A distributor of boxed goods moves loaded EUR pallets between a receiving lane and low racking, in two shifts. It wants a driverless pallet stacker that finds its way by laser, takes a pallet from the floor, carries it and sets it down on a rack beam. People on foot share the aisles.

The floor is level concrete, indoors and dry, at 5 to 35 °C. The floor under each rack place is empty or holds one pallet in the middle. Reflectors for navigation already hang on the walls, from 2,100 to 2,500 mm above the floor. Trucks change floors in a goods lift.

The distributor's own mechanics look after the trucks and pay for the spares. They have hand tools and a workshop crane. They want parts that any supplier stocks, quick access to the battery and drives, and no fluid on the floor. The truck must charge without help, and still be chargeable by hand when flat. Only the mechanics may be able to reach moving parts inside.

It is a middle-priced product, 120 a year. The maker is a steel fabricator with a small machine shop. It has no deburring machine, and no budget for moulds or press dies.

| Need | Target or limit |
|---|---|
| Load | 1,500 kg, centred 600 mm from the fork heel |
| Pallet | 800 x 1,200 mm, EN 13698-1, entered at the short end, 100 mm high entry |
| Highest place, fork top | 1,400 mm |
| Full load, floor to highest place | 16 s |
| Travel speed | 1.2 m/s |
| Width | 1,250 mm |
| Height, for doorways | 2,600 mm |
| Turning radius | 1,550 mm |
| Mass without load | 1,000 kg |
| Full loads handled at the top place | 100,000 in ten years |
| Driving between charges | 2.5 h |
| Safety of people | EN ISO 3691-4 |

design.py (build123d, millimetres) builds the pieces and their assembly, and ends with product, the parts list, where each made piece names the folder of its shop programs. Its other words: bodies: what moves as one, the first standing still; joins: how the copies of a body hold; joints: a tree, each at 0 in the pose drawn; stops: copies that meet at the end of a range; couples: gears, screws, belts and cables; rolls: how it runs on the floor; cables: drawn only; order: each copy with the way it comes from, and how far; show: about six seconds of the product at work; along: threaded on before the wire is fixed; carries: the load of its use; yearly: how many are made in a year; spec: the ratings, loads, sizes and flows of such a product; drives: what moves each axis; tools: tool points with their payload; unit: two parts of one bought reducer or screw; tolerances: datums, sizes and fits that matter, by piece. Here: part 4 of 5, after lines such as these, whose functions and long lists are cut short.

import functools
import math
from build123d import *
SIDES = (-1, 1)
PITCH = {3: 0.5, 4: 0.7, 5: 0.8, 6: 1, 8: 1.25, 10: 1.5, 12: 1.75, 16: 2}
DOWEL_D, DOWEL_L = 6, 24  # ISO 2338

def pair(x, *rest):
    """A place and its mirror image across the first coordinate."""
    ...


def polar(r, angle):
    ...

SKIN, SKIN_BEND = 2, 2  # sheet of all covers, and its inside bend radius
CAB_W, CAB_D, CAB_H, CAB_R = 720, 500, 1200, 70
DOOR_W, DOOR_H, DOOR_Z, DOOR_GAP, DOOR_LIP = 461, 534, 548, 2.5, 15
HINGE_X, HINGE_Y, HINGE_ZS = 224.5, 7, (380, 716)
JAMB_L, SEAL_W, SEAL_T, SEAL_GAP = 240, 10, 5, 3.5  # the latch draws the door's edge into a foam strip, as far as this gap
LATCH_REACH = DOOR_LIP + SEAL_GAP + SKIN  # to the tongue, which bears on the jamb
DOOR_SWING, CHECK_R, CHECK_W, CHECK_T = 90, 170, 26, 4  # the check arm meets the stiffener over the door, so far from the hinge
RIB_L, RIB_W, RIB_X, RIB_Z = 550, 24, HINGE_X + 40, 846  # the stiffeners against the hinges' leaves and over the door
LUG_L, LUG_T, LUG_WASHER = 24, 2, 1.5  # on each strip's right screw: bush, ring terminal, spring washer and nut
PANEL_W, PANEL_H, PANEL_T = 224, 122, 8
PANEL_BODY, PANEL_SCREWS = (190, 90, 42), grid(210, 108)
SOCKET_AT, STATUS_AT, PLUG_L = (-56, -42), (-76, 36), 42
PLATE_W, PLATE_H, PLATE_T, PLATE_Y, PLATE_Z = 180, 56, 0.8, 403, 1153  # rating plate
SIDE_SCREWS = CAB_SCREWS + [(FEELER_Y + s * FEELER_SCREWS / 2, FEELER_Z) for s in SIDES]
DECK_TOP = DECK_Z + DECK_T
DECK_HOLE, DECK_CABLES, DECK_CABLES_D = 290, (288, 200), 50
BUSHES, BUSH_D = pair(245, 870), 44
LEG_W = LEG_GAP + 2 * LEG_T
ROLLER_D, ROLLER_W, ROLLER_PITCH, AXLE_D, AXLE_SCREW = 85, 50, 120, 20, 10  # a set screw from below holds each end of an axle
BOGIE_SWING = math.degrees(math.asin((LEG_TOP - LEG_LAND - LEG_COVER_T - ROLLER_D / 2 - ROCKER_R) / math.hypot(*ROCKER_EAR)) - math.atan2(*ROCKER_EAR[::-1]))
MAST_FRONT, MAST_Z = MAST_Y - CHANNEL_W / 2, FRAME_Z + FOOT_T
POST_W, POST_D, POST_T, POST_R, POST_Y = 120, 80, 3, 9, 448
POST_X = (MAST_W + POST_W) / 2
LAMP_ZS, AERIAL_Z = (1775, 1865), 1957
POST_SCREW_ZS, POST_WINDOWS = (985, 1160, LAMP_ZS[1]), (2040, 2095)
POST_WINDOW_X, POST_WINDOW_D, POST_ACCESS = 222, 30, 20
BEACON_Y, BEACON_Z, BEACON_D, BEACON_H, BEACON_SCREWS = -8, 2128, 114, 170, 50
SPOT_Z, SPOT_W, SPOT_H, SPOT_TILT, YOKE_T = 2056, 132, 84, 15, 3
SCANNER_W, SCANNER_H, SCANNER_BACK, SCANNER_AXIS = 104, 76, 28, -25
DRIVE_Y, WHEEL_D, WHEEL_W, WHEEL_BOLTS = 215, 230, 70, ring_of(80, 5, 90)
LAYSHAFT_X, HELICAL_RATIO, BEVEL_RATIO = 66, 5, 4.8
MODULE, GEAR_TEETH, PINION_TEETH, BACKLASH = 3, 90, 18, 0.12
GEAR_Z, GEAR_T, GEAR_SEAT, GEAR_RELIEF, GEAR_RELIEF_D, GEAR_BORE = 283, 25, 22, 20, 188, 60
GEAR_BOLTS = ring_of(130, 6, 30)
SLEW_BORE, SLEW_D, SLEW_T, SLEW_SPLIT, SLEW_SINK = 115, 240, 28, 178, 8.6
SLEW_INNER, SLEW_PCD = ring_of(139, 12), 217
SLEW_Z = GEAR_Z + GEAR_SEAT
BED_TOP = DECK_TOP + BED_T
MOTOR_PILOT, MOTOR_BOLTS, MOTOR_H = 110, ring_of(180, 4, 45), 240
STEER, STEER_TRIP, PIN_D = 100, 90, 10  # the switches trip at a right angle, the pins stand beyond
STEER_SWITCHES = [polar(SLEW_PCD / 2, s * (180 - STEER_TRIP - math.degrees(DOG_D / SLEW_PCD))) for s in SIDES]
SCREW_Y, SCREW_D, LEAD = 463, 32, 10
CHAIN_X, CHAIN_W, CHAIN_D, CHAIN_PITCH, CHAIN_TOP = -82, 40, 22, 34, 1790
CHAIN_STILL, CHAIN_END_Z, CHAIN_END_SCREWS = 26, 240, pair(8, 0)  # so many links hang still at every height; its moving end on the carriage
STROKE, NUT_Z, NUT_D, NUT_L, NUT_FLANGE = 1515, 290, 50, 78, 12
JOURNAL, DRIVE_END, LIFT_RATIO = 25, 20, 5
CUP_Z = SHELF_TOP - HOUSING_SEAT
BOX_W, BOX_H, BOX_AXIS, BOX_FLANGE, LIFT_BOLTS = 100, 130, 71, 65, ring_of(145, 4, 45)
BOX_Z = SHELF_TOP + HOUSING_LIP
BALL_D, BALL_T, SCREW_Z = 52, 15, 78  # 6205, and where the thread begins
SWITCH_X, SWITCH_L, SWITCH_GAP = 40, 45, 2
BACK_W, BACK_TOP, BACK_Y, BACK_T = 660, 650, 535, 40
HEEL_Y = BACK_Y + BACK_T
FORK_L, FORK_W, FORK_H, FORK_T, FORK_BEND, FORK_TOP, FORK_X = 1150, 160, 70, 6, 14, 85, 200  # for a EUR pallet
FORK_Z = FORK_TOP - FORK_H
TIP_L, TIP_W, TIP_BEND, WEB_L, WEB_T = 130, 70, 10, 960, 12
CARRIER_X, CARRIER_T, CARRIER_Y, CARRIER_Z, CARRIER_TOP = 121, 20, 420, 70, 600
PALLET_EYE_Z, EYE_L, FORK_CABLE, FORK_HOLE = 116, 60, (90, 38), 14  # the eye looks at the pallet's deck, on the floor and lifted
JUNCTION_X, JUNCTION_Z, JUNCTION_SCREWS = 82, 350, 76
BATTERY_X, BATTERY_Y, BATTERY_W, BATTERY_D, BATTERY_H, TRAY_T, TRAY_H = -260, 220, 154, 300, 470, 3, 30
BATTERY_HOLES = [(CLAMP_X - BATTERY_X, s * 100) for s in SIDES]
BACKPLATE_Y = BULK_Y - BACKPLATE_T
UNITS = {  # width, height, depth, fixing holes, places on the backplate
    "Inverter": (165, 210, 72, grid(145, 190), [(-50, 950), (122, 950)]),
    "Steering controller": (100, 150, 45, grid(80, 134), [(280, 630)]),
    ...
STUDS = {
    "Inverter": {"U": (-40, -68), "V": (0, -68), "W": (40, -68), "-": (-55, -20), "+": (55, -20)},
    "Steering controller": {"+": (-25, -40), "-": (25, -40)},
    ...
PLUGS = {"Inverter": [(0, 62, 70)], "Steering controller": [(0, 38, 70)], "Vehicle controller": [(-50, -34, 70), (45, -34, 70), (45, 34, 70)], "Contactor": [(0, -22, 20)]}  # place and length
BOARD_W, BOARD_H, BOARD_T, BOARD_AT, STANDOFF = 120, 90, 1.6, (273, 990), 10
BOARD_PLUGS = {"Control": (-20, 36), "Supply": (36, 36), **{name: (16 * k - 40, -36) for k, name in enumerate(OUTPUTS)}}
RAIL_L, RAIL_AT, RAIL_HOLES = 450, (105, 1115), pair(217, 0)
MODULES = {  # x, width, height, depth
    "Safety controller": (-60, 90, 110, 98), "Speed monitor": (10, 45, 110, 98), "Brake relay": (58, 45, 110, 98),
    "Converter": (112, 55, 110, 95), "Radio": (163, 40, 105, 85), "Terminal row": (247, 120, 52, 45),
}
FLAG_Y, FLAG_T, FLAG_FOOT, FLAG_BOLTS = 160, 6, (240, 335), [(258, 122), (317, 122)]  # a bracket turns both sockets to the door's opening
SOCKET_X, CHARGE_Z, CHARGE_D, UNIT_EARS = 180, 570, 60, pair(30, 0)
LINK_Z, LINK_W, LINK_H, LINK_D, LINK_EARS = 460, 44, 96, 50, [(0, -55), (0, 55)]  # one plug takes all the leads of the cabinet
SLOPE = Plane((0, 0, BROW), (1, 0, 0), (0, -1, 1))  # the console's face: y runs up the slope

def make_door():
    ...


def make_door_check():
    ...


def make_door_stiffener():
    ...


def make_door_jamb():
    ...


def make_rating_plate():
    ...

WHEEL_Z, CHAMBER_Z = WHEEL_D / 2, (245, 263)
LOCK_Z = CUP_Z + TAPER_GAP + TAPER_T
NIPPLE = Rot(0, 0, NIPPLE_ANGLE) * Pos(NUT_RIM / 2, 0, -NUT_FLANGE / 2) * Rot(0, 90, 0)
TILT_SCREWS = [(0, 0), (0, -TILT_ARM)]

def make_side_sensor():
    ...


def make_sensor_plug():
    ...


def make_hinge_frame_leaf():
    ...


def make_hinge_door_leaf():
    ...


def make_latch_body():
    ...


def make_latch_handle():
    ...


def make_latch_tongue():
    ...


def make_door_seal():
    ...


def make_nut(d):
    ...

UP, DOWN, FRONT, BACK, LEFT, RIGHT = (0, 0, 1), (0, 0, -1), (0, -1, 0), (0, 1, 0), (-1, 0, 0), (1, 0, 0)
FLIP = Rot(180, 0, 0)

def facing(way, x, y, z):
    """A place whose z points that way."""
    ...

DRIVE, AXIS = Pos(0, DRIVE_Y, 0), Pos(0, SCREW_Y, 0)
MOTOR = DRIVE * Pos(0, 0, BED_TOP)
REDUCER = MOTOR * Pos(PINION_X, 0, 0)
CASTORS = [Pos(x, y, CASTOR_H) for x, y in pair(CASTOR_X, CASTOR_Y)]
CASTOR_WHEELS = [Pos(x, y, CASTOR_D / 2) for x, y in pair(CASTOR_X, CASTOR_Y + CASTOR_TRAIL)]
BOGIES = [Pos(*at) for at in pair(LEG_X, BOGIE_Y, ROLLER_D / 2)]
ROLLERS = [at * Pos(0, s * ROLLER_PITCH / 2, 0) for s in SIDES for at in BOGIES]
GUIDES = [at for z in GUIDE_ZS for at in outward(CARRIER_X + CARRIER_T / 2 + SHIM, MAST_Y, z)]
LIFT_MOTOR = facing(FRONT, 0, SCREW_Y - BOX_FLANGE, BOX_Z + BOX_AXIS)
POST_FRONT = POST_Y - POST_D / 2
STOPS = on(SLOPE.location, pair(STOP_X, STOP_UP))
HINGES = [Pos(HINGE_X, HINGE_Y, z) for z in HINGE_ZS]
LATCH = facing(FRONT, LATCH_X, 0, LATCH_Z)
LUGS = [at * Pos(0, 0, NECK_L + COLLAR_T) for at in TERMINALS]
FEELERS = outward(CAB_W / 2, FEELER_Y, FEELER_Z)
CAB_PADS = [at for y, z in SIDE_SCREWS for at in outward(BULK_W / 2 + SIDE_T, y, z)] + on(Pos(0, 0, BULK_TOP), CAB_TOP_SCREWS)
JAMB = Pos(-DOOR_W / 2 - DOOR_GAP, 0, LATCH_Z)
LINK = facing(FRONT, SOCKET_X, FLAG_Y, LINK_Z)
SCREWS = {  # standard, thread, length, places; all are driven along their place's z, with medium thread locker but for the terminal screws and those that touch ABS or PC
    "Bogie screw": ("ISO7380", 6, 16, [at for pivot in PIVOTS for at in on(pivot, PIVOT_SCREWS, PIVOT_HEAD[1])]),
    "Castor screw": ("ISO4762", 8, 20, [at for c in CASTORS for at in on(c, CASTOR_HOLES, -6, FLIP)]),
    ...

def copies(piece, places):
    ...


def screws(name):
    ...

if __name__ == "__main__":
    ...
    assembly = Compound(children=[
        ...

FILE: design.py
        Pos(0, 0, DOOR_Z) * make_door(),  # Door-1
        Pos(HINGE_X, HINGE_Y, DOOR_Z + DOOR_H / 2 - SKIN) * make_door_check(),  # Door check-1
        *copies(make_door_stiffener(), [Pos(RIB_X, SKIN, RIB_Z - RIB_L / 2), Pos(RIB_X - RIB_L / 2, SKIN, RIB_Z) * Rot(0, 90, 0)]),  # Door stiffener
        JAMB * make_door_jamb(),  # Door jamb-1
        JAMB * Pos(DOOR_GAP + SKIN, DOOR_LIP + SEAL_GAP, 0) * make_door_seal(),  # Door seal-1
        *copies(make_hinge_frame_leaf(), HINGES),  # Hinge frame leaf
        *copies(make_hinge_door_leaf(), HINGES),  # Hinge door leaf
        LATCH * make_latch_body(),  # Latch body-1
        LATCH * make_latch_handle(),  # Latch handle-1
        LATCH * Pos(0, 0, -SKIN) * FLIP * make_nut(22),  # Latch nut-1
        LATCH * Pos(0, 0, -LATCH_REACH) * make_latch_tongue(),  # Latch tongue-1
        facing(RIGHT, CAB_W / 2, PLATE_Y, PLATE_Z) * make_rating_plate(),  # Rating plate-1
        *copies(make_sensor_plug(), FEELERS),  # Sensor plug
        *copies(make_side_sensor(), FEELERS),  # Side sensor
        *screws("Bogie screw"),  # Bogie screw
        *screws("Castor screw"),  # Castor screw
        *screws("Floor scanner screw"),  # Floor scanner screw
        *screws("Foot housing screw"),  # Foot housing screw
        *screws("Wheel screw"),  # Wheel screw
        *screws("Ring gear screw"),  # Ring gear screw
        *screws("Outer ring screw"),  # Outer ring screw
        *screws("Dog screw"),  # Dog screw
        *screws("Inner ring screw"),  # Inner ring screw
        *screws("Traction motor screw"),  # Traction motor screw
        *screws("Pinion screw"),  # Pinion screw
        *screws("Reducer screw"),  # Reducer screw
        *screws("Drive plate screw"),  # Drive plate screw
        *screws("Mast roller screw"),  # Mast roller screw
        *screws("Ball nut screw"),  # Ball nut screw
        *screws("Junction box screw"),  # Junction box screw
        *screws("Shelf screw"),  # Shelf screw
        *screws("Lift motor screw"),  # Lift motor screw
        *screws("Lift gearbox screw"),  # Lift gearbox screw
        *screws("Chain screw"),  # Chain screw
        *screws("Chain end screw"),  # Chain end screw
        *screws("Wire encoder screw"),  # Wire encoder screw
        *screws("Unit screw"),  # Unit screw
        *screws("Rail screw"),  # Rail screw
        *screws("Board screw"),  # Board screw
        *screws("Backplate screw"),  # Backplate screw
        *screws("Clamp screw"),  # Clamp screw
        *screws("Battery screw"),  # Battery screw
        *screws("Horn screw"),  # Horn screw
        *screws("Deck screw"),  # Deck screw
        *screws("Socket bracket screw"),  # Socket bracket screw
        *screws("Socket screw"),  # Socket screw
        *screws("Post screw"),  # Post screw
        *screws("Navigation screw"),  # Navigation screw
        *screws("Holder screw"),  # Holder screw
        *screws("Lid screw"),  # Lid screw
        *screws("Hood screw"),  # Hood screw
        *screws("Bracket screw"),  # Bracket screw
        *screws("Beacon screw"),  # Beacon screw
        *screws("Spotlight screw"),  # Spotlight screw
        *screws("Mast screen screw"),  # Mast screen screw
        *screws("Cheek screw"),  # Cheek screw
        *screws("Tie screw"),  # Tie screw
        *screws("Tilt screw"),  # Tilt screw
        *screws("Strip screw"),  # Strip screw
        *screws("Terminal screw"),  # Terminal screw
        *screws("Insulator screw"),  # Insulator screw
        *screws("Panel screw"),  # Panel screw
        *screws("Cabinet screw"),  # Cabinet screw
        *screws("Side sensor screw"),  # Side sensor screw
        *screws("Guard screw"),  # Guard screw
    ])


# The product
def n(name, *numbers):
    """Copies of a piece: the first so many, or those that are listed."""
    return [f"{name}-{k}" for k in (range(1, numbers[0] + 1) if len(numbers) == 1 else numbers)]

def one(*names):
    return [f"{name}-1" for name in names]


def set_of(*names):
    return [copy for name in names for copy in n(name, len(SCREWS[name][3]))]


def point(place, *local):
    return [round(v, 3) for v in (place * Pos(*(local or (0, 0, 0)))).position]


def way_of(place):
    return [round(v, 5) for v in place.z_axis.direction]


def made(finish, material, *names):
    return {name: {"folder": name.lower().replace(" ", "_"), "material": material, "finish": finish} for name in names}


def bought(what, parts):
    """The pieces of one bought unit, each with its material, finish, grams and threads."""
    return {name: {"bought": what, "material": material, "finish": finish, "grams": grams, **({"threads": threads} if threads else {})} for name, (material, finish, grams, *threads) in parts.items()}


def thread(d, start, end, pitch=None, male=False):
    return {"male": male, "d": d, "pitch": pitch or PITCH[d], "from": list(start), "to": list(end)}


def tapped(d, points, start, end):
    return [thread(d, (*at, start), (*at, end)) for at in points]


def stem(d, pitch, start, end, male=True):
    return thread(d, (0, 0, start), (0, 0, end), pitch, male)


def put(copies, way=None, travel=None):
    return {"put": copies, **({"from": list(way), "travel": travel} if way else {})}


def drive_in(*names):
    """Steps that drive these screws, one step for each direction."""
    steps = {}
    for name in names:
        for k, at in enumerate(SCREWS[name][3], 1):
            steps.setdefault((tuple(way_of(at)), SCREWS[name][2] + 2), []).append(f"{name}-{k}")
    return [put(copies, way, travel) for (way, travel), copies in steps.items()]


def from_both_sides(name, travel, inside=False, count=2):
    return [put([f"{name}-{k}" for k in range(first, count + 1, 2)], (-s if inside else s, 0, 0), travel) for first, s in zip((1, 2), SIDES)]


def group(name, steps, way=None, travel=None):
    return [{"group": name, "steps": steps}, put([f"@{name}"], way, travel)]


def with_pinion(motor, pinion, shaft):
    """The pinion is pressed on with the rotor's rear shoulder on an anvil, so that no force passes a bearing; the encoder, which covers that end, follows."""
    return [put(motor[:-1]), put(one(pinion), shaft, 35), put(motor[-1:], [-v for v in shaft], 30)]


def welds(copy, *others):
    return [[copy, other, "weld"] for other in others]


def hinge(name, on, at, axis, **more):
    return {"name": name, "type": "hinge", "on": on, "moves": name, "at": list(at), "axis": list(axis), **more}


def cable(d, *corners, body="frame", finish="black rubber"):
    """A cable laid straight from corner to corner, with bends of three and a half diameters' radius."""
    corners = [Vector(*c) for c in corners]
    legs = [(b - a).normalized() for a, b in zip(corners, corners[1:])]
    marks = [(corners[0], legs[0])]
    for corner, before, after in zip(corners[1:], legs, legs[1:]):
        short = 3.5 * d * math.tan(math.radians(before.get_angle(after)) / 2)
        marks += [(corner - before * short, before), (corner + after * short, after)]
    marks.append((corners[-1], legs[-1]))
    return {"d": d, "finish": finish, "through": [[body, [round(v, 1) for v in at], [round(v, 3) for v in way]] for at, way in marks]}


S355, S235, DC01 = "structural steel S355", "mild steel S235", "steel DC01"
BLACK, WHITE, ZINC, BRIGHT, GROUND = "#17181a paint", "#f1f0ec paint", "zinc steel", "bright steel", "ground steel"
STEEL, ALUMINIUM, DARK, GREY, RED_WIRE, ORANGE_WIRE = "bearing steel", "aluminium A380", "black plastic", "grey plastic", "#b3201a rubber", "#d8661a rubber"
SLOPE_OUT = way_of(SLOPE.location)
SLOPE_IN = [-v for v in SLOPE_OUT]
STEERING = one("Steering reducer", "Steering motor", "Steering shaft")
TRACTION = one("Traction motor", "Traction end bell", "Traction rotor", "Traction brake", "Traction encoder")
LIFT = one("Lift motor", "Lift rotor", "Lift brake", "Lift encoder")

PIECES = {
    **made(BLACK, S355, "Bulkhead", "Deck", "Side plate", "Castor shelf", "Scanner hanger", "Foot plate", "Left mast channel", "Right mast channel", "Top tie", "Outrigger front", "Outrigger back",
           "Outrigger top", "Leg plate", "Drive plate", "Head shelf", "Shelf gusset", "Carriage frame", "Carriage cheek", "Nut bracket", "Nut gusset", "Fork", "Fork sole", "Fork web", "Leg cover",
           "Bogie rocker"),
    **made(BLACK, S235, "Battery tray", "Battery clamp", "Outrigger guard", "Fork nose", "Lamp bracket", "Spotlight yoke", "Left scanner cheek", "Right scanner cheek", "Handset holder", "Leg nose", "Socket bracket"),
    **made(WHITE, DC01, "Cabinet wall", "Console", "Hatch frame", "Hatch", "Charging pocket", "Door", "Door jamb", "Door stiffener", "Hood wall", "Hood lid", "Hood floor", "Mast screen"),
    **made(WHITE, S235, "Left post", "Right post", "Post cap", "Scanner seat", "Door check"),
    **made(ZINC, "steel C45", "Roller axle", "Bogie pin", "Spacer ring", "Top housing", "Foot housing", "Steering dog"),
    **made(ZINC, S355, "Nut plate", "Gimbal ring"),
    **made(ZINC, S235, "Pinion washer", "Roller end plate"),
    **made("blackened steel", "alloy steel 42CrMo4", "Ring gear", "Pinion"),
    **made("#1f9a66 plastic", "phenolic laminate", "Charging insulator"),
    **made("copper", "copper", "Charging strip"),
    **made("brass", "brass C360", "Terminal bush"),
    **made("aluminium", "aluminium 5052-H32", "Backplate"),
    **made("#77736c anodised aluminium", "aluminium 5052-H32", "Rating plate"),
    **made("green", "FR4", "Interface board"),
    **bought("polyurethane load roller 85 x 50, bore 20, two sealed ball bearings, 600 kg", {"Load roller": ("steel", "#b5541c rubber", 900), "Roller sleeve": (STEEL, GROUND, 160)}),
    **bought("flanged composite bush 20 x 23 x 11.5, flange 30", {"Bogie bush": ("mild steel strip with sintered bronze and PTFE lining", "tin", 12)}),
    **bought("spring-loaded swivel castor, top plate 100 x 85, 100 x 40 polyurethane, 300 kg", {"Castor plate": ("steel", ZINC, 750), "Castor fork": ("steel", ZINC, 1100), "Castor wheel": ("cast iron", "#3a2a22 rubber", 950)}),
    **bought("helical and spiral bevel wheel gearbox 24:1, oil bath, taper roller bearings, lip seals", {
        "Gearbox case": ("cast iron", "#2b2d30 paint", 13500, *tapped(10, GEAR_BOLTS, GEAR_Z, GEAR_Z - 17)), "Gearbox input": ("steel", GROUND, 610), "Gearbox layshaft": ("steel", GROUND, 1550),
        "Gearbox output": ("steel", GROUND, 2900, *[thread(10, (6, *at), (19.8, *at)) for at in WHEEL_BOLTS])}),
    **bought("drive wheel 230 x 70, polyurethane on cast iron, 1200 kg", {"Wheel rim": ("cast iron", "grey steel", 4600), "Wheel tyre": ("polyurethane", "#5a3a26 rubber", 1100)}),
    **bought("bolted crossed roller bearing 115 x 240 x 28, static 135 kN", {"Slewing outer ring": (STEEL, GROUND, 3971), "Slewing inner ring": (STEEL, GROUND, 2829, *tapped(8, SLEW_INNER, SLEW_T, 0))}),
    **bought("induction traction motor 24 V 1.5 kW 3000 rpm with 16 N m spring brake, two-channel safety encoder and temperature sensor, shaft end 28", {
        "Traction motor": ("steel", "black paint", 12000), "Traction end bell": (ALUMINIUM, "aluminium", 1700), "Traction rotor": ("steel", BRIGHT, 6300), "Traction brake": ("steel", BRIGHT, 3300), "Traction encoder": (ALUMINIUM, DARK, 200)}),
    **bought("steering gear motor 24 V 300 W, planetary reducer 50:1, 40 N m, two-channel absolute encoder", {
        "Steering reducer": ("steel", "black paint", 3600), "Steering motor": (ALUMINIUM, "aluminium", 3000), "Steering shaft": ("steel", GROUND, 600, *tapped(6, [(0, 0)], 0, 17))}),
    **bought("ball screw and nut 32 x 10, thread 1820 long, 47.1 kN, with safety nut, ends machined to order", {
        "Ball screw": (STEEL, BRIGHT, 11000, stem(JOURNAL, 1.5, LOCK_Z - SCREW_Z - 1, LOCK_Z - SCREW_Z + 17)),
        "Ball nut": (STEEL, "grey steel", 950, thread(8, point(NIPPLE), point(NIPPLE, 0, 0, -8), 1)), "Safety nut": (STEEL, "grey steel", 510)}),
    **bought("straight cone-head grease nipple, thread M8 x 1", {"Grease nipple": ("steel", ZINC, 4.4, stem(8, 1, 0, -5.5))}),
    **bought("bevel gearbox 5:1, 60 N m rated and 120 N m at an emergency stop, hollow shaft 20, sealed", {
        "Lift gearbox": (ALUMINIUM, "#3b5f8f paint", 3000, *[thread(8, (u, -BOX_FLANGE, BOX_AXIS + v), (u, -BOX_W / 2, BOX_AXIS + v)) for u, v in LIFT_BOLTS]), "Lift gearbox output": ("steel", GROUND, 1400), "Lift gearbox input": ("steel", GROUND, 100)}),
    **bought("servo motor 24 V 2.2 kW 3000 rpm 7 N m with 16 N m spring brake and encoder", {
        "Lift motor": (ALUMINIUM, "black paint", 8000), "Lift rotor": ("steel", BRIGHT, 4200), "Lift brake": ("steel", BRIGHT, 3300), "Lift encoder": (ALUMINIUM, DARK, 200)}),
    **bought("steep-angle taper roller bearing 31305, 25 x 62 x 18.25, 38 kN", {"Taper cup": (STEEL, GROUND, 95), "Taper cone": (STEEL, GROUND, 165)}),  # 0.73 x 16.4 kN: 47 million turns
    **bought("sealed deep groove ball bearing 25 x 52 x 15, 14 kN", {"Foot bearing outer": (STEEL, GROUND, 60), "Foot bearing inner": (STEEL, GROUND, 70)}),  # it floats in its housing
    **bought("rotary shaft seal 32 x 62 x 7, type A, nbr", {"Shaft seal": ("rubber", "black rubber", 28)}),  # it keeps the grease in the taper bearings
    **bought("self-locking shaft nut M25 x 1.5, 38 x 12, slotted for a peg socket", {"Lock nut": ("steel", "blackened steel", 55, stem(JOURNAL, 1.5, 0, 12, False))}),
    **bought("combined mast roller bearing 89 x 26 with axial roller and dowel hole, 17 kN", {"Mast roller stud": (STEEL, GROUND, 900, *tapped(16, [(0, 0)], 1 - CARRIER_T, 6)), "Mast roller": (STEEL, GROUND, 680)}),
    **bought("shim ring 40 x 50 x 1, steel, DIN 988", {"Roller shim": ("steel", BRIGHT, 6)}),
    **bought("hardened dowel pin 10 m6 x 30, steel, ISO 8734", {"Steering stop pin": ("hardened steel, 60 HRC", GROUND, 18.5)}),
    **bought("parallel key DIN6885 A 6 x 6 x 25, steel C45", {"Key": ("steel C45", BRIGHT, 7)}),
    **bought("shaft circlip DIN 471 25 x 1.2, groove 23.9 x 1.3", {"Foot circlip": ("spring steel", "blackened steel", 1.9)}),
    **bought("rubber buffer 25 x 20 with stud M6 x 18", {"Buffer": ("rubber", "black rubber", 22, stem(6, 1, 0, -18))}),
    **bought("inductive switch M12 x 1, 4 mm, for flush mounting in steel, 24 V", {"Limit switch": ("brass", "nickel", 25, stem(12, 1, 0, SWITCH_L - 3))}),
    **bought("photoelectric sensor M18 x 1, 24 V", {"Photo sensor": ("brass", "nickel", 45, stem(18, 1, 0, 10 - EYE_L))}),
    **bought("sensor junction box, 4 x M12, 24 V", {"Junction box": ("PA6", GREY, 110)}),
    **bought("draw-wire encoder 2 m, CAN, 24 V", {"Wire encoder": (ALUMINIUM, "aluminium", 650)}),
    **bought("anchor post M6 for a draw wire", {"Wire anchor": ("steel", ZINC, 28, stem(6, 1, 0, -14))}),
    **bought("energy chain 40 x 22, bend radius 54, 56 links of pitch 34, with its fixed end bracket", {"Energy chain": ("PA6-GF30", DARK, 1200)}),
    **bought("moving end bracket for an energy chain 40 x 22", {"Chain end": ("PA6-GF30", DARK, 20)}),
    **bought("lithium iron phosphate battery 24 V 200 Ah, steel case, with protection, thermistors, charge gauge, CAN and isolator", {"Battery": ("steel", "#35506e paint", 55000, *tapped(8, BATTERY_HOLES, BATTERY_H, BATTERY_H - 16))}),
    **bought("motor inverter 24 V 300 A, CAN, with brake output, safe torque off and precharge from its key input", {"Inverter": (ALUMINIUM, "#25282c plastic", 2800)}),
    **bought("steering controller 24 V 40 A, CAN, with safe torque off and its own fuse", {"Steering controller": (ALUMINIUM, "#25282c plastic", 700)}),
    **bought("brake chopper for 24 V, cuts in at 30 V, with a resistor for 60 A over 20 s", {"Brake chopper": (ALUMINIUM, "aluminium", 900)}),
    **bought("vehicle controller 24 V 12 W, CAN and Ethernet", {"Vehicle controller": (ALUMINIUM, "aluminium", 1100)}),
    **bought("contactor 200 A, coil 24 V", {"Contactor": ("PA6-GF30 V0", DARK, 480)}),
    **bought("fuse 200 A in a covered holder", {"Fuse": ("PA6-GF30 V0", DARK, 160)}),
    **bought("fuse 80 A in a covered holder", {"Charge fuse": ("PA6-GF30 V0", DARK, 150)}),
    **bought("fuse 15 A in a covered holder", {"Control fuse": ("PA6-GF30 V0", DARK, 50)}),
    **bought("covered busbar 250 A, three studs", {"Busbar": ("PA6-GF30 V0", DARK, 190)}),
    **bought("top-hat rail 35 x 7.5, EN 60715", {"Rail": ("steel", ZINC, 145)}),
    **bought("safety controller 24 V 5 W, two channels, rail clip", {"Safety controller": ("PC V0", "#f2c200 plastic", 450)}),
    **bought("safe speed and angle monitor 24 V 3 W, two encoders, rail clip", {"Speed monitor": ("PC V0", "#f2c200 plastic", 250)}),
    **bought("safety relay 24 V 2 W, two channels, seven force-guided contacts of 6 A, rail clip", {"Brake relay": ("PC V0", "#f2c200 plastic", 320)}),
    **bought("isolated converter 24 V to 24 V 240 W, rail clip", {"Converter": ("PC V0", "aluminium", 650)}),
    **bought("wireless network client 24 V 4 W, rail clip", {"Radio": ("PC V0", "#2f5fa8 plastic", 300)}),
    **bought("row of fused terminal blocks 24 V 10 A, rail clip", {"Terminal row": ("PA6 V0", GREY, 260)}),
    **bought("disc horn 24 V 1 A", {"Horn": ("steel", "brass", 260)}),
    **bought("rate gyro 24 V 1 W, CAN", {"Gyro": (ALUMINIUM, "#c85a14 paint", 110)}),
    **bought("shrouded battery charging socket 24 V 120 A with two pilot contacts", {"Charge socket": ("PC V0", "red plastic", 150)}),
    **bought("keyed and latched connector 24 V, two contacts of 100 A and sixteen for signals", {"Cabinet socket": ("PA6-GF30 V0", GREY, 260), "Cabinet plug": ("PA6-GF30 V0", GREY, 240)}),
    **bought("self-adhesive spacer 18 x 6.6 x 3, polyamide", {"Cabinet pad": ("PA6", "white plastic", 0.7)}),
    **bought("self-adhesive EPDM foam strip 10 x 5", {"Door seal": ("foam", "black rubber", 2)}),
    **bought("grommet for a 30 mm hole in 3 mm", {"Post grommet": ("rubber EPDM", "black rubber", 3)}),
    **bought("grommet for an 18 mm hole in 2 mm", {"Hood grommet": ("rubber EPDM", "black rubber", 2)}),
    **bought("grommet for a 14 mm hole in 6 mm", {"Fork grommet": ("rubber EPDM", "black rubber", 2)}),
    **bought("lock nut M12 x 1, 17 across flats", {"Switch nut": ("brass", "nickel", 4, stem(12, 1, 0, 4, False))}),
    **bought("lock nut M18 x 1, 24 across flats", {"Sensor nut": ("brass", "nickel", 8, stem(18, 1, 0, 4, False))}),
    **bought("grommet for a 44 mm hole in 20 mm", {"Cable bush": ("rubber EPDM", "black rubber", 11)}),
    **bought("grommet for a 22 mm hole in 20 mm", {"Bulkhead grommet": ("rubber EPDM", "black rubber", 5)}),
    **bought("grommet for a 50 mm hole in 20 mm", {"Deck grommet": ("rubber EPDM", "black rubber", 13)}),
    **bought("laser navigation scanner 360 degrees, 24 V 10 W", {"Navigation scanner base": (ALUMINIUM, WHITE, 250), "Navigation scanner head": ("PC", DARK, 350)}),
    **bought("safety laser scanner 270 degrees, 24 V 4 W", {
        "Safety scanner": (ALUMINIUM, "#ecc400 paint", 680, *[thread(5, (s * SCANNER_W / 2, *at), (s * (SCANNER_W / 2 - 9), *at)) for s in SIDES for at in TILT_SCREWS],
                           *[thread(5, (x, SCANNER_BACK, 0), (x, SCANNER_BACK - 10, 0)) for x, in pair(28)]), "Safety scanner hood": ("PC", DARK, 120)}),
    **bought("side proximity sensor 24 V 2 W, with snap-in M8 plug", {"Side sensor": ("PC", "#22130f plastic", 170), "Sensor plug": ("PA6", DARK, 5)}),
    **bought("rotating LED beacon 24 V 10 W", {"Beacon foot": ("ABS", DARK, 80, *tapped(5, pair(BEACON_SCREWS / 2, 0), 0, 11)), "Beacon base": ("ABS", "#f08214 plastic", 330), "Beacon dome": ("PC", "#e8700a plastic", 90)}),
    **bought("twin blue LED spotlight 24 V 10 W", {
        "Spotlight": (ALUMINIUM, "black paint", 620, *[thread(6, (s * SPOT_W / 2, 0, 0), (s * (SPOT_W / 2 - 12), 0, 0)) for s in SIDES]), "Spotlight lens": ("PC", "#6fb6ff plastic", 25)}),
    **bought("dome signal lamp M16 x 1, LED 24 V 1 W", {"Post lamp": ("PC", "#2a1010 plastic", 30, stem(16, 1, 0, -14))}),
    **bought("swivel aerial 2.4 and 5 GHz, M8 x 1", {"Aerial": ("ABS", "white plastic", 18, stem(8, 1, 0, -8))}),
    **bought("manual control handset 24 V 1 W with hook", {"Handset": ("ABS", DARK, 380), "Handset display": ("glass", "#9db52a plastic", 6), "Handset keys": ("PET", "#d8d8d4 plastic", 4)}),
    **bought("M12 plug of the handset's cable", {"Handset plug": ("PA6", "#77787a plastic", 20, stem(12, 1, 0, -8))}),
    **bought("operator panel with touch screen 24 V 8 W", {
        "Operator panel": (ALUMINIUM, "#2c2d30 plastic", 850, *tapped(4, PANEL_SCREWS, 0, 7), thread(12, (*SOCKET_AT, PANEL_T + 3), (*SOCKET_AT, 1), 1)),
        "Screen": ("glass", "#d5e6d8 plastic", 50), "Status lamp": ("PC", "#b8ffd0 plastic", 1)}),
    **bought("emergency stop button 22 mm, 40 mm head, twist release, 2 NC", {
        "Stop body": ("PA6", GREY, 14, stem(22, 1.5, -13, -0.5)), "Stop head": ("PA6", "#b5121b plastic", 14), "Stop nut": ("PA6", GREY, 4, stem(22, 1.5, -8, -2, False)), "Stop contacts": ("PA6", GREY, 28)}),
    **bought("yellow collar 60 mm for a 22 mm stop button", {"Stop collar": ("PC", "#e6d23c plastic", 3)}),
    **bought("concealed weld-on cabinet hinge", {"Hinge frame leaf": (S235, WHITE, 75), "Hinge door leaf": (S235, WHITE, 18)}),
    **bought("quarter-turn cabinet latch 22 mm with key-locking lever handle", {
        "Latch body": ("zinc", "#55565a paint", 110, stem(22, 1.5, -0.5, -16)), "Latch handle": ("zinc", "chrome", 50), "Latch nut": ("steel", ZINC, 8, stem(22, 1.5, 0, 4, False)), "Latch tongue": ("steel", ZINC, 22)}),
    **bought("male-female hexagon standoff M3 x 10 + 6, 5.5 across flats, brass", {"Standoff": ("brass", "brass", 2, stem(3, 0.5, -0.75, -6), stem(3, 0.5, STANDOFF, STANDOFF - 6, False))}),
    **bought("blind rivet nut M5, flat head, sheet 0.5-3, steel", {"Rivet nut": ("steel", ZINC, 2, stem(5, 0.8, -6.5, -12, False))}),
    **bought("bare ring terminal 16 mm2, M6", {"Ring terminal": ("copper", "tin", 5)}),
    **bought("conical washer DIN 6796 M6, 14 x 1.5", {"Terminal washer": ("spring steel", ZINC, 1.4)}),  # a cone 2 high, drawn as its nut presses it flat
    "Axle set screw": {"bought": f"ISO4026 M5x{AXLE_SCREW}"},
    "Dowel pin": {"bought": f"ISO2338 {DOWEL_D}x{DOWEL_L}"},
    "Cheek washer": {"bought": "ISO7089 M6", "finish": ZINC},
    "Handset magnet": {"bought": "MAGNET 20x3"},
    "Clinch nut": {"bought": "CLINCH M6"},
    "Hatch stud": {"bought": "STUD M4x12"},
    "Hatch nut": {"bought": "ISO4032 M4"},
    "Insulator nut": {"bought": "ISO4032 M5"},
    "Strip nut": {"bought": "ISO4032 M6"},
    **{name: {"bought": f"{standard} M{d}x{length}", "finish": ZINC} for name, (standard, d, length, _) in SCREWS.items()},
    **bought("flanged button head screw ISO 7380-2 M6 x 16", {"Cabinet screw": ("steel", ZINC, 4.6, stem(6, 1, 0, -16))}),
}

BODIES = {
    "frame": one("Bulkhead"),
    "steering": one("Gearbox case", "Ring gear", "Slewing outer ring", "Steering dog") + set_of("Ring gear screw", "Outer ring screw", "Dog screw"),
    "wheel": one("Gearbox output", "Wheel rim", "Wheel tyre") + set_of("Wheel screw"),
    "layshaft": one("Gearbox layshaft"),
    "traction rotor": one("Traction rotor", "Gearbox input"),
    "pinion": one("Steering shaft", "Pinion", "Pinion washer", "Key", "Pinion screw"),
    "lift": one("Carriage frame", "Nut bracket", "Gimbal ring", "Nut plate", "Ball nut", "Safety nut", "Grease nipple", "Junction box", "Chain end", "Wire anchor") + ["Limit switch-5", "Switch nut-5"]
    + [copy for name in ("Carriage cheek", "Nut gusset", "Fork", "Fork sole", "Fork web", "Fork nose", "Fork grommet") for copy in n(name, 2)]
    + n("Mast roller stud", 4) + n("Roller shim", 4) + n("Roller end plate", 4) + n("Dowel pin", 4) + n("Photo sensor", 3) + n("Sensor nut", 3) + set_of("Mast roller screw", "Ball nut screw", "Junction box screw", "Chain end screw"),
    "screw": one("Ball screw", "Foot bearing inner", "Foot circlip", "Lock nut", "Lift gearbox output") + n("Taper cone", 2) + ["Key-2"],
    "lift rotor": one("Lift rotor", "Lift gearbox input"),
    **{f"mast roller {k}": [f"Mast roller-{k}"] for k in range(1, 5)},
    **{f"bogie {k}": [copy for name in ("Bogie rocker", "Bogie bush", "Roller axle", "Roller sleeve") for copy in n(name, k, k + 2)] + n("Axle set screw", *range(k, 9, 2)) for k in (1, 2)},
    **{f"load roller {k}": [f"Load roller-{k}"] for k in range(1, 5)},
    **{f"castor {k}": [f"Castor fork-{k}"] for k in (1, 2)},
    **{f"castor wheel {k}": [f"Castor wheel-{k}"] for k in (1, 2)},
    **{f"stop button {k}": [f"Stop head-{k}"] for k in (1, 2)},
    "door": one("Door", "Door check", "Latch body", "Latch nut") + n("Hinge door leaf", 2),
    "latch": one("Latch handle", "Latch tongue"),
}

CHANNELS = one("Left mast channel", "Right mast channel")
JOINS = [  # chassis and carriage are MAG welded; the seams of cabinet and hood are TIG welded and ground flush
    # At each fork's heel: fillets of 8 on both sides of the web, the sole welded through, and a fillet of 10 in three runs round the channel, with its toe ground smooth
    *welds("Bulkhead-1", *CHANNELS, "Foot plate-1", "Deck-1", *n("Side plate", 2), *n("Castor shelf", 2)),
    *welds("Top tie-1", *CHANNELS),
    *welds("Foot plate-1", *CHANNELS),
    *welds("Deck-1", *n("Side plate", 2), "Scanner hanger-1", "Battery tray-1"),
    *[join for k, channel in enumerate(CHANNELS, 1) for join in (
        *welds(f"Outrigger front-{k}", channel, f"Side plate-{k}", f"Outrigger top-{k}", f"Leg plate-{k}", f"Leg plate-{k + 2}"),
        *welds(f"Outrigger back-{k}", channel, f"Outrigger top-{k}", f"Leg plate-{k}"),
        *welds(f"Leg cover-{k}", f"Leg plate-{k}", f"Leg plate-{k + 2}"),
        *welds(f"Leg nose-{k}", f"Leg plate-{k}", f"Leg plate-{k + 2}"),
        *welds(f"Castor shelf-{k}", f"Side plate-{k}"),
        *welds("Carriage frame-1", f"Carriage cheek-{k}", f"Nut gusset-{k}", f"Fork-{k}", f"Fork sole-{k}", f"Fork web-{k}"),
        *welds("Nut bracket-1", f"Nut gusset-{k}"),
        *welds(f"Fork-{k}", f"Fork sole-{k}", f"Fork web-{k}", f"Fork nose-{k}"),
        *welds(f"Fork sole-{k}", f"Fork nose-{k}"),
        *welds("Head shelf-1", f"Shelf gusset-{k}"),
        *welds(f"Hinge frame leaf-{k}", "Cabinet wall-1", "Door stiffener-1"),
        *welds("Door-1", f"Hinge door leaf-{k}"))],
    *welds("Carriage frame-1", "Nut bracket-1"),
    *welds("Cabinet wall-1", "Console-1", "Charging pocket-1", "Door jamb-1", *n("Door stiffener", 2)),
    *welds("Console-1", "Hatch frame-1"),
    *welds("Door-1", "Door check-1"),
    *welds(*n("Door stiffener", 2)),
    *welds("Hood wall-1", "Hood lid-1", "Hood floor-1"),
    *welds("Left post-1", "Scanner seat-1"),
    *welds("Right post-1", "Post cap-1"),
    *[[pin, "Drive plate-1", "press"] for pin in n("Steering stop pin", 2)],
    *[[nut, "Hood wall-1", "press"] for nut in n("Clinch nut", 2)],
    *[[stud, "Hatch-1", "press"] for stud in n("Hatch stud", 4)],
    *[[nut, "Left post-1", "crimp"] for nut in n("Rivet nut", 2)],
    *[[ring, "Ball screw-1", "press"] for ring in one("Taper cone", "Foot bearing inner")],  # the journals are k5, and drawn at their nominal size
    *[[ring, "Top housing-1", "press"] for ring in n("Taper cup", 2) + one("Shaft seal")],
    *[[f"{name}-1", "Rail-1", "snap"] for name in MODULES],
    *[[f"Bogie bush-{k}", f"Bogie rocker-{k}", "press"] for k in range(1, 5)],
    *[[pin, seat, "press"] for pin, seat in zip(n("Dowel pin", 8), 2 * n("Carriage cheek", 2) + 2 * ["Foot plate-1"] + 2 * ["Top tie-1"])],
    ["Gimbal ring-1", "Nut plate-1", "rests"],
    ["Nut bracket-1", "Gimbal ring-1", "rests"],
    *[[pad, seat, "glue"] for pad, seat in zip(n("Cabinet pad", len(CAB_PADS)), len(SIDE_SCREWS) * n("Side plate", 2) + 2 * ["Bulkhead-1"])],
    ["Door seal-1", "Door jamb-1", "glue"],
    ["Foot circlip-1", "Ball screw-1", "snap"],
    *[[f"{gear}-1", f"{rotor}-1", "press"] for gear, rotor in (("Gearbox input", "Traction rotor"), ("Lift gearbox input", "Lift rotor"))],  # each pinion sits tight on its motor's shaft, and is driven by a flat
    *[[part, "Operator panel-1", "glue"] for part in one("Screen", "Status lamp")],  # bonded by the panel's maker
    ["Rating plate-1", "Cabinet wall-1", "glue"],
    ["Handset magnet-1", "Handset-1", "glue"],
    ["Handset magnet-1", "Handset holder-1", "magnet"],
]

JOINTS = [
    hinge("steering", "frame", (0, DRIVE_Y, SLEW_Z + SLEW_T / 2), UP, range=[-STEER, STEER]),
    hinge("wheel", "steering", (0, DRIVE_Y, WHEEL_Z), RIGHT),
    hinge("layshaft", "steering", (LAYSHAFT_X, DRIVE_Y, 220), UP),
    hinge("traction rotor", "frame", point(MOTOR), UP),
    hinge("pinion", "frame", point(REDUCER), UP),
    {"name": "lift", "type": "slide", "on": "frame", "moves": "lift", "at": [0, SCREW_Y, NUT_Z], "axis": list(UP), "range": [0, STROKE]},
    hinge("screw", "frame", (0, SCREW_Y, CUP_Z), UP),
    hinge("lift rotor", "frame", point(LIFT_MOTOR), BACK),
    *[hinge(f"mast roller {k}", "lift", point(at, 0, 0, 22), RIGHT) for k, at in enumerate(GUIDES, 1)],  # each rolls on the flange that the load presses it to, with no couple
    *[hinge(f"bogie {k}", "frame", point(at), RIGHT, range=[-BOGIE_SWING, BOGIE_SWING], holds_by="load") for k, at in enumerate(BOGIES, 1)],
    *[hinge(f"load roller {k}", f"bogie {2 - k % 2}", point(at), RIGHT) for k, at in enumerate(ROLLERS, 1)],
    *[hinge(f"castor {k}", "frame", point(at, 0, 0, -23), UP) for k, at in enumerate(CASTORS, 1)],
    *[hinge(f"castor wheel {k}", f"castor {k}", point(at), RIGHT) for k, at in enumerate(CASTOR_WHEELS, 1)],
    *[{"name": f"stop button {k}", "type": "slide", "on": "frame", "moves": f"stop button {k}", "at": point(at, 0, 0, 11), "axis": SLOPE_IN, "range": [0, 5], "holds_by": [f"Stop head-{k}", f"Stop body-{k}"]} for k, at in enumerate(STOPS, 1)],
    hinge("door", "frame", (HINGE_X, HINGE_Y, DOOR_Z), UP, range=[0, DOOR_SWING], after={"latch": 90}),
    hinge("latch", "door", point(LATCH), FRONT, range=[0, 90], holds_by=["Latch handle-1", "Latch body-1"]),
]

ORDER = [
    *group("chassis", [
        put(one("Bulkhead")),
        put(one("Foot plate"), BACK, 30),
        put(CHANNELS, BACK, 140),
        put(one("Top tie"), FRONT, 30),
        *from_both_sides("Outrigger back", 30),
        *from_both_sides("Outrigger front", 30),
        put(n("Outrigger top", 2), UP, 30),
        put(n("Leg plate", 2), BACK, 90),
        put(n("Leg plate", 3, 4), BACK, 30),
        put(n("Leg cover", 2), UP, 320),
        put(n("Leg nose", 2), BACK, 100),
        *from_both_sides("Side plate", 200),
        put(n("Castor shelf", 2), FRONT, 330),
        put(one("Deck"), FRONT, 360),
        put(one("Scanner hanger"), DOWN, 30),
        put(one("Battery tray"), UP, 40),
    ]),
    *[step for k in (1, 2) for step in group(f"bogie {k}", [
        put([f"Bogie rocker-{k}"]),
        put([f"Bogie bush-{k}"], LEFT, 15),
        put(n("Roller axle", k, k + 2), RIGHT, 15),
        put(n("Load roller", k, k + 2) + n("Roller sleeve", k, k + 2), RIGHT, 70),
        put([f"Bogie rocker-{k + 2}"], RIGHT, 15),
        put([f"Bogie bush-{k + 2}"], RIGHT, 15),
        put(n("Axle set screw", *range(k, 9, 2)), DOWN, 16),
    ], DOWN, 100)],
    *from_both_sides("Bogie pin", LEG_W + 5),
    *drive_in("Bogie screw"),
    put(["Safety scanner-1", "Safety scanner hood-1"], FRONT, 130),
    *drive_in("Floor scanner screw"),
    put(n("Castor plate", 2) + n("Castor fork", 2) + n("Castor wheel", 2), DOWN, 180),
    *drive_in("Castor screw"),
    put(n("Buffer", 2), UP, 20),
    put(n("Dowel pin", 5, 6, 7, 8), UP, 20),
    put(one("Foot housing"), UP, 20),
    *drive_in("Foot housing screw"),
    put(n("Limit switch", 3, 4), FRONT, 40),
    put(n("Switch nut", 3, 4), FRONT, 20),
    put(one("Energy chain"), BACK, 140),
    *drive_in("Chain screw"),
    put(one("Wire encoder"), UP, 30),
    *drive_in("Wire encoder screw"),
    *group("control panel", [
        put(one("Backplate")),
        put(n("Inverter", 2) + n("Contactor", 3) + one("Steering controller", "Brake chopper", "Vehicle controller", "Fuse", "Charge fuse", "Control fuse", "Busbar", "Rail"), FRONT, 30),
        *drive_in("Unit screw", "Rail screw"),
        put(n("Standoff", 4), FRONT, 10),
        put(one("Interface board"), FRONT, 20),
        *drive_in("Board screw"),
        put(one(*MODULES), FRONT, 20),
    ], FRONT, 350),
    *drive_in("Backplate screw"),
    {"group": "drive", "steps": [
        put(one("Gearbox case", "Gearbox layshaft", "Gearbox output")),
        put(one("Wheel rim", "Wheel tyre"), LEFT, 140),
        *drive_in("Wheel screw"),
        put(one("Ring gear"), UP, 60),
        *drive_in("Ring gear screw"),
        put(one("Slewing outer ring", "Slewing inner ring"), UP, 40),
        put(one("Steering dog"), UP, 20),
        *drive_in("Outer ring screw", "Dog screw"),
        put(one("Spacer ring"), UP, 20),
        put(one("Drive plate"), UP, 20),
        *drive_in("Inner ring screw"),
        put(n("Steering stop pin", 2), UP, 35),
        put(n("Limit switch", 2), UP, 30),
        put(n("Switch nut", 2), UP, 30),
        *group("traction motor", with_pinion(TRACTION, "Gearbox input", DOWN), UP, 130),
        *drive_in("Traction motor screw"),
        put(STEERING, UP, 100),
        *drive_in("Reducer screw"),
        put(one("Key"), (*polar(1, 180 / PINION_TEETH), 0), 10),
        put(one("Pinion"), DOWN, 35),
        put(one("Pinion washer"), DOWN, 10),
        *drive_in("Pinion screw"),
    ]},
    {"put": ["@drive"], "path": [[0, 0, DECK_TOP + 5], [0, -400, 0]]},
    *drive_in("Drive plate screw"),
    *group("carriage", [
        put(one("Carriage frame")),
        put(one("Nut bracket"), FRONT, 30),
        put(n("Nut gusset", 2), DOWN, 30),
        put(n("Carriage cheek", 2), FRONT, 130),
        put(n("Fork", 2), BACK, 30),
        put(n("Fork web", 2) + n("Fork nose", 2), DOWN, 70),
        put(n("Fork sole", 2), DOWN, 30),
        *from_both_sides("Dowel pin", 20, count=4),
        *from_both_sides("Roller shim", 8, count=4),
        *[put([f"{name}-{k}" for name in ("Mast roller stud", "Mast roller") for k in (first, first + 2)], way, 30) for first, way in ((1, LEFT), (2, RIGHT))],
        *from_both_sides("Roller end plate", 10, inside=True, count=4),
        *drive_in("Mast roller screw"),
        put(n("Photo sensor", 3), BACK, 60),
        {"put": n("Sensor nut", 3), "path": [[0, -60, 0], [0, 0, -60]]},
        *from_both_sides("Fork grommet", 15, inside=True),
        put(one("Junction box", "Chain end"), FRONT, 120),
        *drive_in("Junction box screw", "Chain end screw"),
        put(["Limit switch-5"], RIGHT, 15),
        {"put": ["Switch nut-5"], "path": [[40, 0, 0], [0, -90, 0]]},
        put(one("Wire anchor"), FRONT, 20),
        *group("lift screw", [
            put(one("Ball screw", "Ball nut", "Safety nut")),
            put(one("Grease nipple"), way_of(NIPPLE), 10),
            put(one("Nut plate"), UP, 1850),
            *drive_in("Ball nut screw"),
            put(one("Gimbal ring"), UP, 1850),
            put(one("Foot bearing outer", "Foot bearing inner"), DOWN, 25),
            put(one("Foot circlip"), DOWN, 10),
        ], DOWN, 2100),
        put(one("Shaft seal"), UP, 180),
        put(one("Taper cone"), UP, 170),  # pressed to its shoulder before the carriage goes into the mast, with the screw's foot on an anvil
    ], UP, 2200),
    *group("shelf", [put(one("Head shelf")), put(n("Shelf gusset", 2), DOWN, 30)], UP, 350),
    *drive_in("Shelf screw"),
    *group("top bearing", [put(one("Top housing")), put(one("Taper cup"), DOWN, 35), put(["Taper cup-2"], UP, 60)], UP, 180),
    put(["Taper cone-2"], UP, 140),  # a push fit, which the lock nut sets
    put(one("Lock nut"), UP, 120),
    put(["Key-2"], RIGHT, 10),
    *group("lift drive", [
        put(one("Lift gearbox", "Lift gearbox output")),
        *group("lift motor", with_pinion(LIFT, "Lift gearbox input", BACK), FRONT, 45),
        *drive_in("Lift motor screw"),
    ], UP, 180),
    *drive_in("Lift gearbox screw"),
    put(n("Cable bush", 2) + one("Bulkhead grommet"), FRONT, 40),
    put(one("Deck grommet"), UP, 30),
    put(one("Battery"), UP, 40),
    put(one("Battery clamp"), UP, 40),
    *drive_in("Battery screw", "Clamp screw"),
    put(one("Horn"), FRONT, 30),
    put(one("Gyro"), UP, 30),
    *group("sockets", [put(one("Socket bracket")), put(one("Charge socket", "Cabinet socket"), FRONT, 20), *drive_in("Socket screw")], FRONT, 130),
    *drive_in("Horn screw", "Deck screw", "Socket bracket screw"),
    *group("left post", [put(one("Left post")), put(one("Scanner seat"), UP, 20)], LEFT, 60),
    *group("right post", [put(one("Right post")), put(one("Post cap"), UP, 20)], RIGHT, 60),
    *drive_in("Post screw"),
    put(n("Post grommet", 4) + n("Rivet nut", 2), FRONT, 15),
    *from_both_sides("Post lamp", 20, count=4),
    put(one("Aerial"), RIGHT, 12),
    put(one("Navigation scanner base", "Navigation scanner head"), UP, 20),
    *drive_in("Navigation screw"),
    put(one("Left scanner cheek", "Right scanner cheek"), FRONT, 20),
    put(n("Cheek washer", 4), FRONT, 10),
    *drive_in("Cheek screw", "Tie screw"),
    put(["Safety scanner-2", "Safety scanner hood-2"], FRONT, 120),
    *drive_in("Tilt screw"),
    *group("hood", [put(one("Hood wall")), put(one("Hood lid"), UP, 20), put(one("Hood floor"), DOWN, 20), put(n("Clinch nut", 2), BACK, 10), put(one("Hood grommet"), FRONT, 10), put(["Hood grommet-2"], DOWN, 10)], FRONT, 480),
    *drive_in("Lid screw", "Hood screw"),
    put(one("Lamp bracket"), FRONT, 20),
    *drive_in("Bracket screw"),
    put(one("Beacon foot", "Beacon base", "Beacon dome"), UP, 20),
    put(one("Spotlight yoke"), DOWN, 20),
    *drive_in("Beacon screw"),
    put(one("Spotlight") + n("Spotlight lens", 2), FRONT, 70),
    *drive_in("Spotlight screw"),
    put(one("Mast screen"), FRONT, 20),
    *drive_in("Mast screen screw"),
    *from_both_sides("Cabinet pad", 10, count=2 * len(SIDE_SCREWS)),
    put(n("Cabinet pad", len(CAB_PADS))[-2:], UP, 10),
    put(one("Cabinet plug"), FRONT, 20),  # it hangs on the cabinet's leads, and is plugged in through the open door once that stands
    *group("cabinet", [
        put(one("Cabinet wall")),
        put(one("Charging pocket", "Door jamb", "Door stiffener"), BACK, 30),
        put(["Door stiffener-2"], BACK, 30),
        put(one("Console"), UP, 30),
        put(one("Hatch frame"), SLOPE_IN, 20),
        put(n("Hinge frame leaf", 2) + n("Hinge door leaf", 2), BACK, 30),
        put(one("Door seal"), FRONT, 30),
        put(one("Door"), FRONT, 30),
        put(one("Door check"), BACK, 30),
        put(one("Latch body", "Latch handle"), FRONT, 30),
        put(one("Latch nut"), BACK, 25),
        put(one("Latch tongue"), BACK, 10),
        *group("hatch", [
            put(one("Hatch")),
            put(n("Hatch stud", 4), SLOPE_OUT, 15),
            put(one("Operator panel", "Screen", "Status lamp"), SLOPE_OUT, 50),
            *drive_in("Panel screw"),
        ], SLOPE_OUT, 60),
        put(n("Hatch nut", 4), SLOPE_IN, 12),
        put(n("Stop collar", 2), SLOPE_OUT, 10),
        put(n("Stop body", 2) + n("Stop head", 2), SLOPE_OUT, 20),
        put(n("Stop nut", 2), SLOPE_IN, 15),
        put(n("Stop contacts", 2), SLOPE_IN, 10),
        put(one("Charging insulator"), FRONT, 40),
        put(n("Charging strip", 2), FRONT, 40),
        *drive_in("Insulator screw", "Strip screw", "Terminal screw"),
        put(n("Insulator nut", 4) + n("Strip nut", 2) + n("Terminal bush", 2), BACK, 25),
        put(n("Ring terminal", 2), BACK, 15),
        put(n("Terminal washer", 2), BACK, 15),
        put(n("Strip nut", 3, 4), BACK, 15),
        put(one("Rating plate"), RIGHT, 10),
    ], FRONT, 560),
    *drive_in("Cabinet screw"),
    *[put([f"Side sensor-{k}", f"Sensor plug-{k}"], way, 45) for k, way in ((1, LEFT), (2, RIGHT))],  # each is plugged in outside the cabinet
    put(n("Outrigger guard", 2), FRONT, 20),
    put(one("Handset holder"), FRONT, 20),
    *drive_in("Side sensor screw", "Guard screw", "Holder screw"),
    *group("handset", [put(one("Handset", "Handset display", "Handset keys")), put(one("Handset magnet"), BACK, 10)], UP, 130),
    put(one("Handset plug"), SLOPE_OUT, 20),
]


def stud(name, k, which, d=0):
    """A stud of a unit on the backplate; a cable of diameter d lies across it."""
    (x, z), (u, v) = UNITS[name][4][k], STUDS[name][which]
    return x + u, BACKPLATE_Y - UNITS[name][2] - d / 2, z + v


def plug(name, k=0, which=0, along=0):
    (x, z), (u, v, _) = UNITS[name][4][k], PLUGS[name][which]
    return x + u + along, BACKPLATE_Y - UNITS[name][2], z + v


def terminal(name, k, row=-1):
    x, w, h, depth = MODULES[name]
    return x + 7 - w // 2 + 9 * k, BACKPLATE_Y - depth + 18, RAIL_AT[1] + row * 0.38 * h


def header(name):
    return BOARD_AT[0] + BOARD_PLUGS[name][0], BACKPLATE_Y - STANDOFF - BOARD_T, BOARD_AT[1] + BOARD_PLUGS[name][1]


def out(at, y):
    """From a place on the backplate straight forward to y."""
    return at, (at[0], y, at[2])


def into(at, y):
    return out(at, y)[::-1]


def up_post(side, r, angle, y, z):
    """From y through a bush of the bulkhead, r off its middle, and up inside the post to z."""
    u, v = polar(r, angle)
    x, low = side * POST_X + u, BUSHES[0][1] + v
    return (x, y, low), (x, POST_Y - v, low), (x, POST_Y - v, z)


def to_head(side, r, angle, y, window):
    """The same, and on through a window of the post into the hood."""
    (u, v), z = polar(min(r, 8), angle), POST_WINDOWS[window]
    *start, (x, back, _) = up_post(side, r, angle, y, z)
    return *start, (x, back, z - 130), (side * POST_WINDOW_X + u, back, z - 60), (side * POST_WINDOW_X + u, back, z - v), (side * POST_WINDOW_X + u, POST_FRONT - 28, z - v)


def up_deck(r, angle, z, k, layer):
    """From z under the deck, up through its cable hole, to a terminal of the row."""
    x, y = (a + b for a, b in zip(DECK_CABLES, polar(r, angle)))
    return (x, y, z), (x, y, 980), *into(terminal("Terminal row", k), layer)


def gland(v, depth, reach):
    """Out of the right side of the cabinet's socket or plug, v above its middle."""
    return [point(LINK, u, v, depth) for u in (LINK_W / 2, reach - SOCKET_X)]


def up_flag(start, z=640):
    """From a socket's side up in front of the bracket."""
    return *start, (*start[-1][:2], z)


def onto_switch(k):
    return [point(DRIVE, *STEER_SWITCHES[k], DECK_TOP + SWITCH_L + up) for up in (18, 0)]


def lamp_leads(side, name, angle, y):
    x, (low, high) = side * (POST_X + POST_W / 2 - 14), LAMP_ZS
    return [cable(4, *out(header(name), y), *up_post(side, 14.5, angle, y, low - 60), (x - side * 18, POST_Y, low - 25), (x - side * 18, POST_Y, low - 3), (x, POST_Y, low - 3)),
            cable(3, (x, POST_Y, low + 3), (x - side * 16, POST_Y, low + 3), (x - side * 16, POST_Y, high), (x, POST_Y, high))]

def fork_lead(side, x):
    y, z, notch = HEEL_Y + FORK_CABLE[0], FORK_CABLE[1], BACK_Y + BACK_T / 2
    crossing = [(x, notch, 62), (-98, notch, 55)] if side < 0 else []
    return cable(4, (x, 527, JUNCTION_Z - 30), (x, 527, 72), *crossing, (side * 98, y, z), (side * (FORK_X - 35), y, z), (side * (FORK_X - 35), HEEL_Y + WEB_L, z), (side * FORK_X, HEEL_Y + WEB_L + 80, FORK_Z + FORK_H / 2),
                 (side * FORK_X, HEEL_Y + FORK_L - EYE_L, FORK_Z + FORK_H / 2), body="lift")


MOTOR_TOP, LIFT_Z, LAMP_X = BED_TOP + MOTOR_H, BOX_Z + BOX_AXIS, POST_X + POST_W / 2
SAFETY, MONITOR, RELAY, VEHICLE, STEER_BOX, CHOPPER, ROW = "Safety controller", "Speed monitor", "Brake relay", "Vehicle controller", "Steering controller", "Brake chopper", "Terminal row"
LUG_ENDS = [point(at, LUG_L, 0, 3.75) for at in LUGS]
CHARGE_GLANDS = [[(x, FLAG_Y - depth, CHARGE_Z + v) for x in (SOCKET_X + 23, reach)] for depth, v, reach in ((22, 10, 236), (22, -10, 250), (42, 0, 222))]
CHAIN_Y, CHAIN_LOW = MAST_FRONT + CHAIN_D / 2, CHAIN_TOP - CHAIN_PITCH * CHAIN_STILL
COIL_END = point(SLOPE.location, -143, 100, 9)

# Rails
#   Battery 24 V, 200 A: battery, fuse, contactors 1 and 2 in series, to inverters 1 and 2 (220 A peak each, in turn); 50 mm2. Steering controller (40 A, own fuse) and brake chopper; 10 mm2.
#   The chopper takes the 1.3 kW of a lowered load, or of braking, whenever the battery is full or cut off.
#   Charge 24 V, 60 A: front strips, cabinet plug, contactor 3, 80 A fuse, main fuse, battery; 16 mm2. The shrouded socket joins behind contactor 3,
#   so a hand charger reaches a flat battery and wakes the control rail, and leaves the strips dead.
#   Control 24 V, 10 A: main fuse, 15 A fuse, isolated converter, fused terminal row, to all controllers, sensors, the radio and the interface board (4 A); 1.5 mm2.
#   Key 24 V, 3 A: from the 15 A fuse to inverter 1, and on in the bus leads. It precharges the drives; contactors 1 and 2 close only on a charged link.
# Drivers and inputs
#   Traction motor: inverter 1, three 25 mm2 cores. Lift motor: inverter 2, three 25 mm2 cores up the right post, with its encoder's lead. Steering motor and both steering switches: the steering controller.
#   Each brake: its inverter's brake output, through two contacts of the brake relay in series. The same leads carry the relay's torque-off contacts to the inverters; one more goes to the steering controller.
#   Traction encoder with the temperature sensor, and steering encoder: both channels to the speed monitor, which passes them on to inverter 1 and the steering controller.
#   By them the safety controller picks the scanners' fields, and stops the truck above 0.3 m/s when it drives forks first, sideways or with the forks raised.
#   Both stop buttons (two channels each, by the cabinet plug), curtain scanner, upper lift switch, slack switch, fork and pallet sensors: the safety controller; floor scanner, side sensors,
#   lower lift switch and the socket's pilot contacts reach it by the terminal row. It feeds the brake relay and the coils of contactors 1 and 2: a stop, or a charger's plug,
#   takes the torque off all three drives and opens both brakes' circuits, whatever the link's voltage. The slack switch stops the lowering.
#   Navigation scanner, battery (state of charge and warnings, by CAN), operator panel with the handset (by the cabinet plug), radio and, by the terminal row, draw-wire encoder, gyro
#   and the strips' voltage: the vehicle controller, which closes contactor 3 when it reads a charger there.
#   Horn, beacon, spotlight, post lamps and the coil of contactor 3: six low-side switches of the interface board, worked by the vehicle controller.
# Each lead is tied to its loom or the frame every 200 mm and beside each grommet; the ties, and the lugs under the units' covers, are left out
CABLES = [
    # battery rail
    cable(12, (-194, 170, 831), (-148, 170, 831), (-148, 335, 831), (-148, 335, 700), (-20, 335, 700), stud("Fuse", 0, "in", 12), finish=RED_WIRE),
    cable(12, stud("Fuse", 0, "out", 12), (18, 313, 802), stud("Contactor", 0, "in", 12), finish=RED_WIRE),
    cable(12, stud("Contactor", 0, "out", 12), stud("Contactor", 1, "in", 12), finish=RED_WIRE),
    cable(12, stud("Contactor", 1, "out", 12), (190, 299, 845), (190, 299, 900), stud("Inverter", 1, "+", 12), finish=RED_WIRE),
    cable(12, stud("Inverter", 1, "+", 12), (140, 283, 967), (42, 283, 967), stud("Inverter", 0, "+", 12), finish=RED_WIRE),
    cable(12, (-194, 140, 831), (-128, 140, 831), (-128, 240, 900), stud("Inverter", 0, "-", 12)),
    cable(12, stud("Inverter", 0, "-", 12), (-68, 299, 967), (30, 299, 967), stud("Inverter", 1, "-", 12)),
    cable(10, stud("Inverter", 1, "-", 10), (56, 290, 870), (80, 282, 826), (250, 282, 826), stud("Busbar", 0, "drives", 10)),
    cable(7, stud("Contactor", 1, "out", 7), (168, 312, 765), (172, 312, 700), (232, 322, 625), stud(STEER_BOX, 0, "+", 7), finish=RED_WIRE),
    cable(7, stud(STEER_BOX, 0, "-", 7), (326, 328, 625), (326, 328, 775), stud("Busbar", 0, "drives", 7)),
    *[cable(7, stud(STEER_BOX, 0, pole, 7), stud(CHOPPER, 0, pole, 7), finish=finish) for pole, finish in (("+", RED_WIRE), ("-", "black rubber"))],
    # charge rail
    cable(9, LUG_ENDS[1], (236, *LUG_ENDS[1][1:]), (236, LUG_ENDS[1][1], 360), *gland(-24, 75, 236)[::-1], finish=RED_WIRE),
    cable(9, LUG_ENDS[0], (250, *LUG_ENDS[0][1:]), (250, LUG_ENDS[0][1], 360), *gland(-8, 75, 250)[::-1]),
    cable(9, *up_flag(gland(26, 22, 264)), (258, 215, 740), (240, 280, 790), stud("Contactor", 2, "out", 9), finish=RED_WIRE),
    cable(9, *up_flag(gland(-28, 22, 322)), (322, 230, 735), stud("Busbar", 0, "charge", 9)),
    cable(9, *up_flag(CHARGE_GLANDS[0]), (205, 215, 745), stud("Contactor", 2, "in", 9), finish=RED_WIRE),
    cable(9, *up_flag(CHARGE_GLANDS[1]), (248, 240, 720), stud("Busbar", 0, "charge", 9)),
    cable(9, stud("Contactor", 2, "in", 9), (180, 300, 733), (-30, 310, 733), stud("Charge fuse", 0, "out", 9), finish=RED_WIRE),
    cable(9, stud("Charge fuse", 0, "in", 9), stud("Fuse", 0, "out", 9), finish=RED_WIRE),
    cable(3, stud("Contactor", 2, "out", 3), (210, 316, 840), (208, 345, 1060), *into(terminal(ROW, 1), 335), finish=RED_WIRE),
    cable(4, *up_flag(CHARGE_GLANDS[2], 800), (222, 225, 990), *into(terminal(ROW, 3), 275)),
    # motors, brakes and encoders
    *[cable(10, stud("Inverter", 0, phase), (-98, DRIVE_Y + v, z), (-98, DRIVE_Y + v, MOTOR_TOP - 16), finish=ORANGE_WIRE) for phase, v, z in (("U", 20, 860), ("V", 0, 850), ("W", -20, 860))],
    cable(5, *out(terminal(RELAY, 1), 250), (-20, 262, 800), (-20, 262, MOTOR_TOP + 48)),
    cable(6, *out(terminal(MONITOR, 1), 240), (66, DRIVE_Y, 800), (66, DRIVE_Y, MOTOR_TOP + 62), (40, DRIVE_Y, MOTOR_TOP + 62)),
    cable(6, *out(terminal(MONITOR, 0), 274), *into(plug("Inverter", 0, 0, 16), 274)),
    *[cable(10, *out(stud("Inverter", 1, phase), y), *to_head(1, 6.2, 330 + 120 * k, y, 1), (135, 280 + 18 * k, LIFT_Z), (85, 280 + 18 * k, LIFT_Z), finish=ORANGE_WIRE) for k, (phase, y) in enumerate(zip("UVW", (240, 252, 264)))],
    cable(5, *out(terminal(RELAY, 3), 272), *to_head(1, 14.5, 220, 272, 0), (95, 170, LIFT_Z - 14), (62.4, 170, LIFT_Z - 14)),
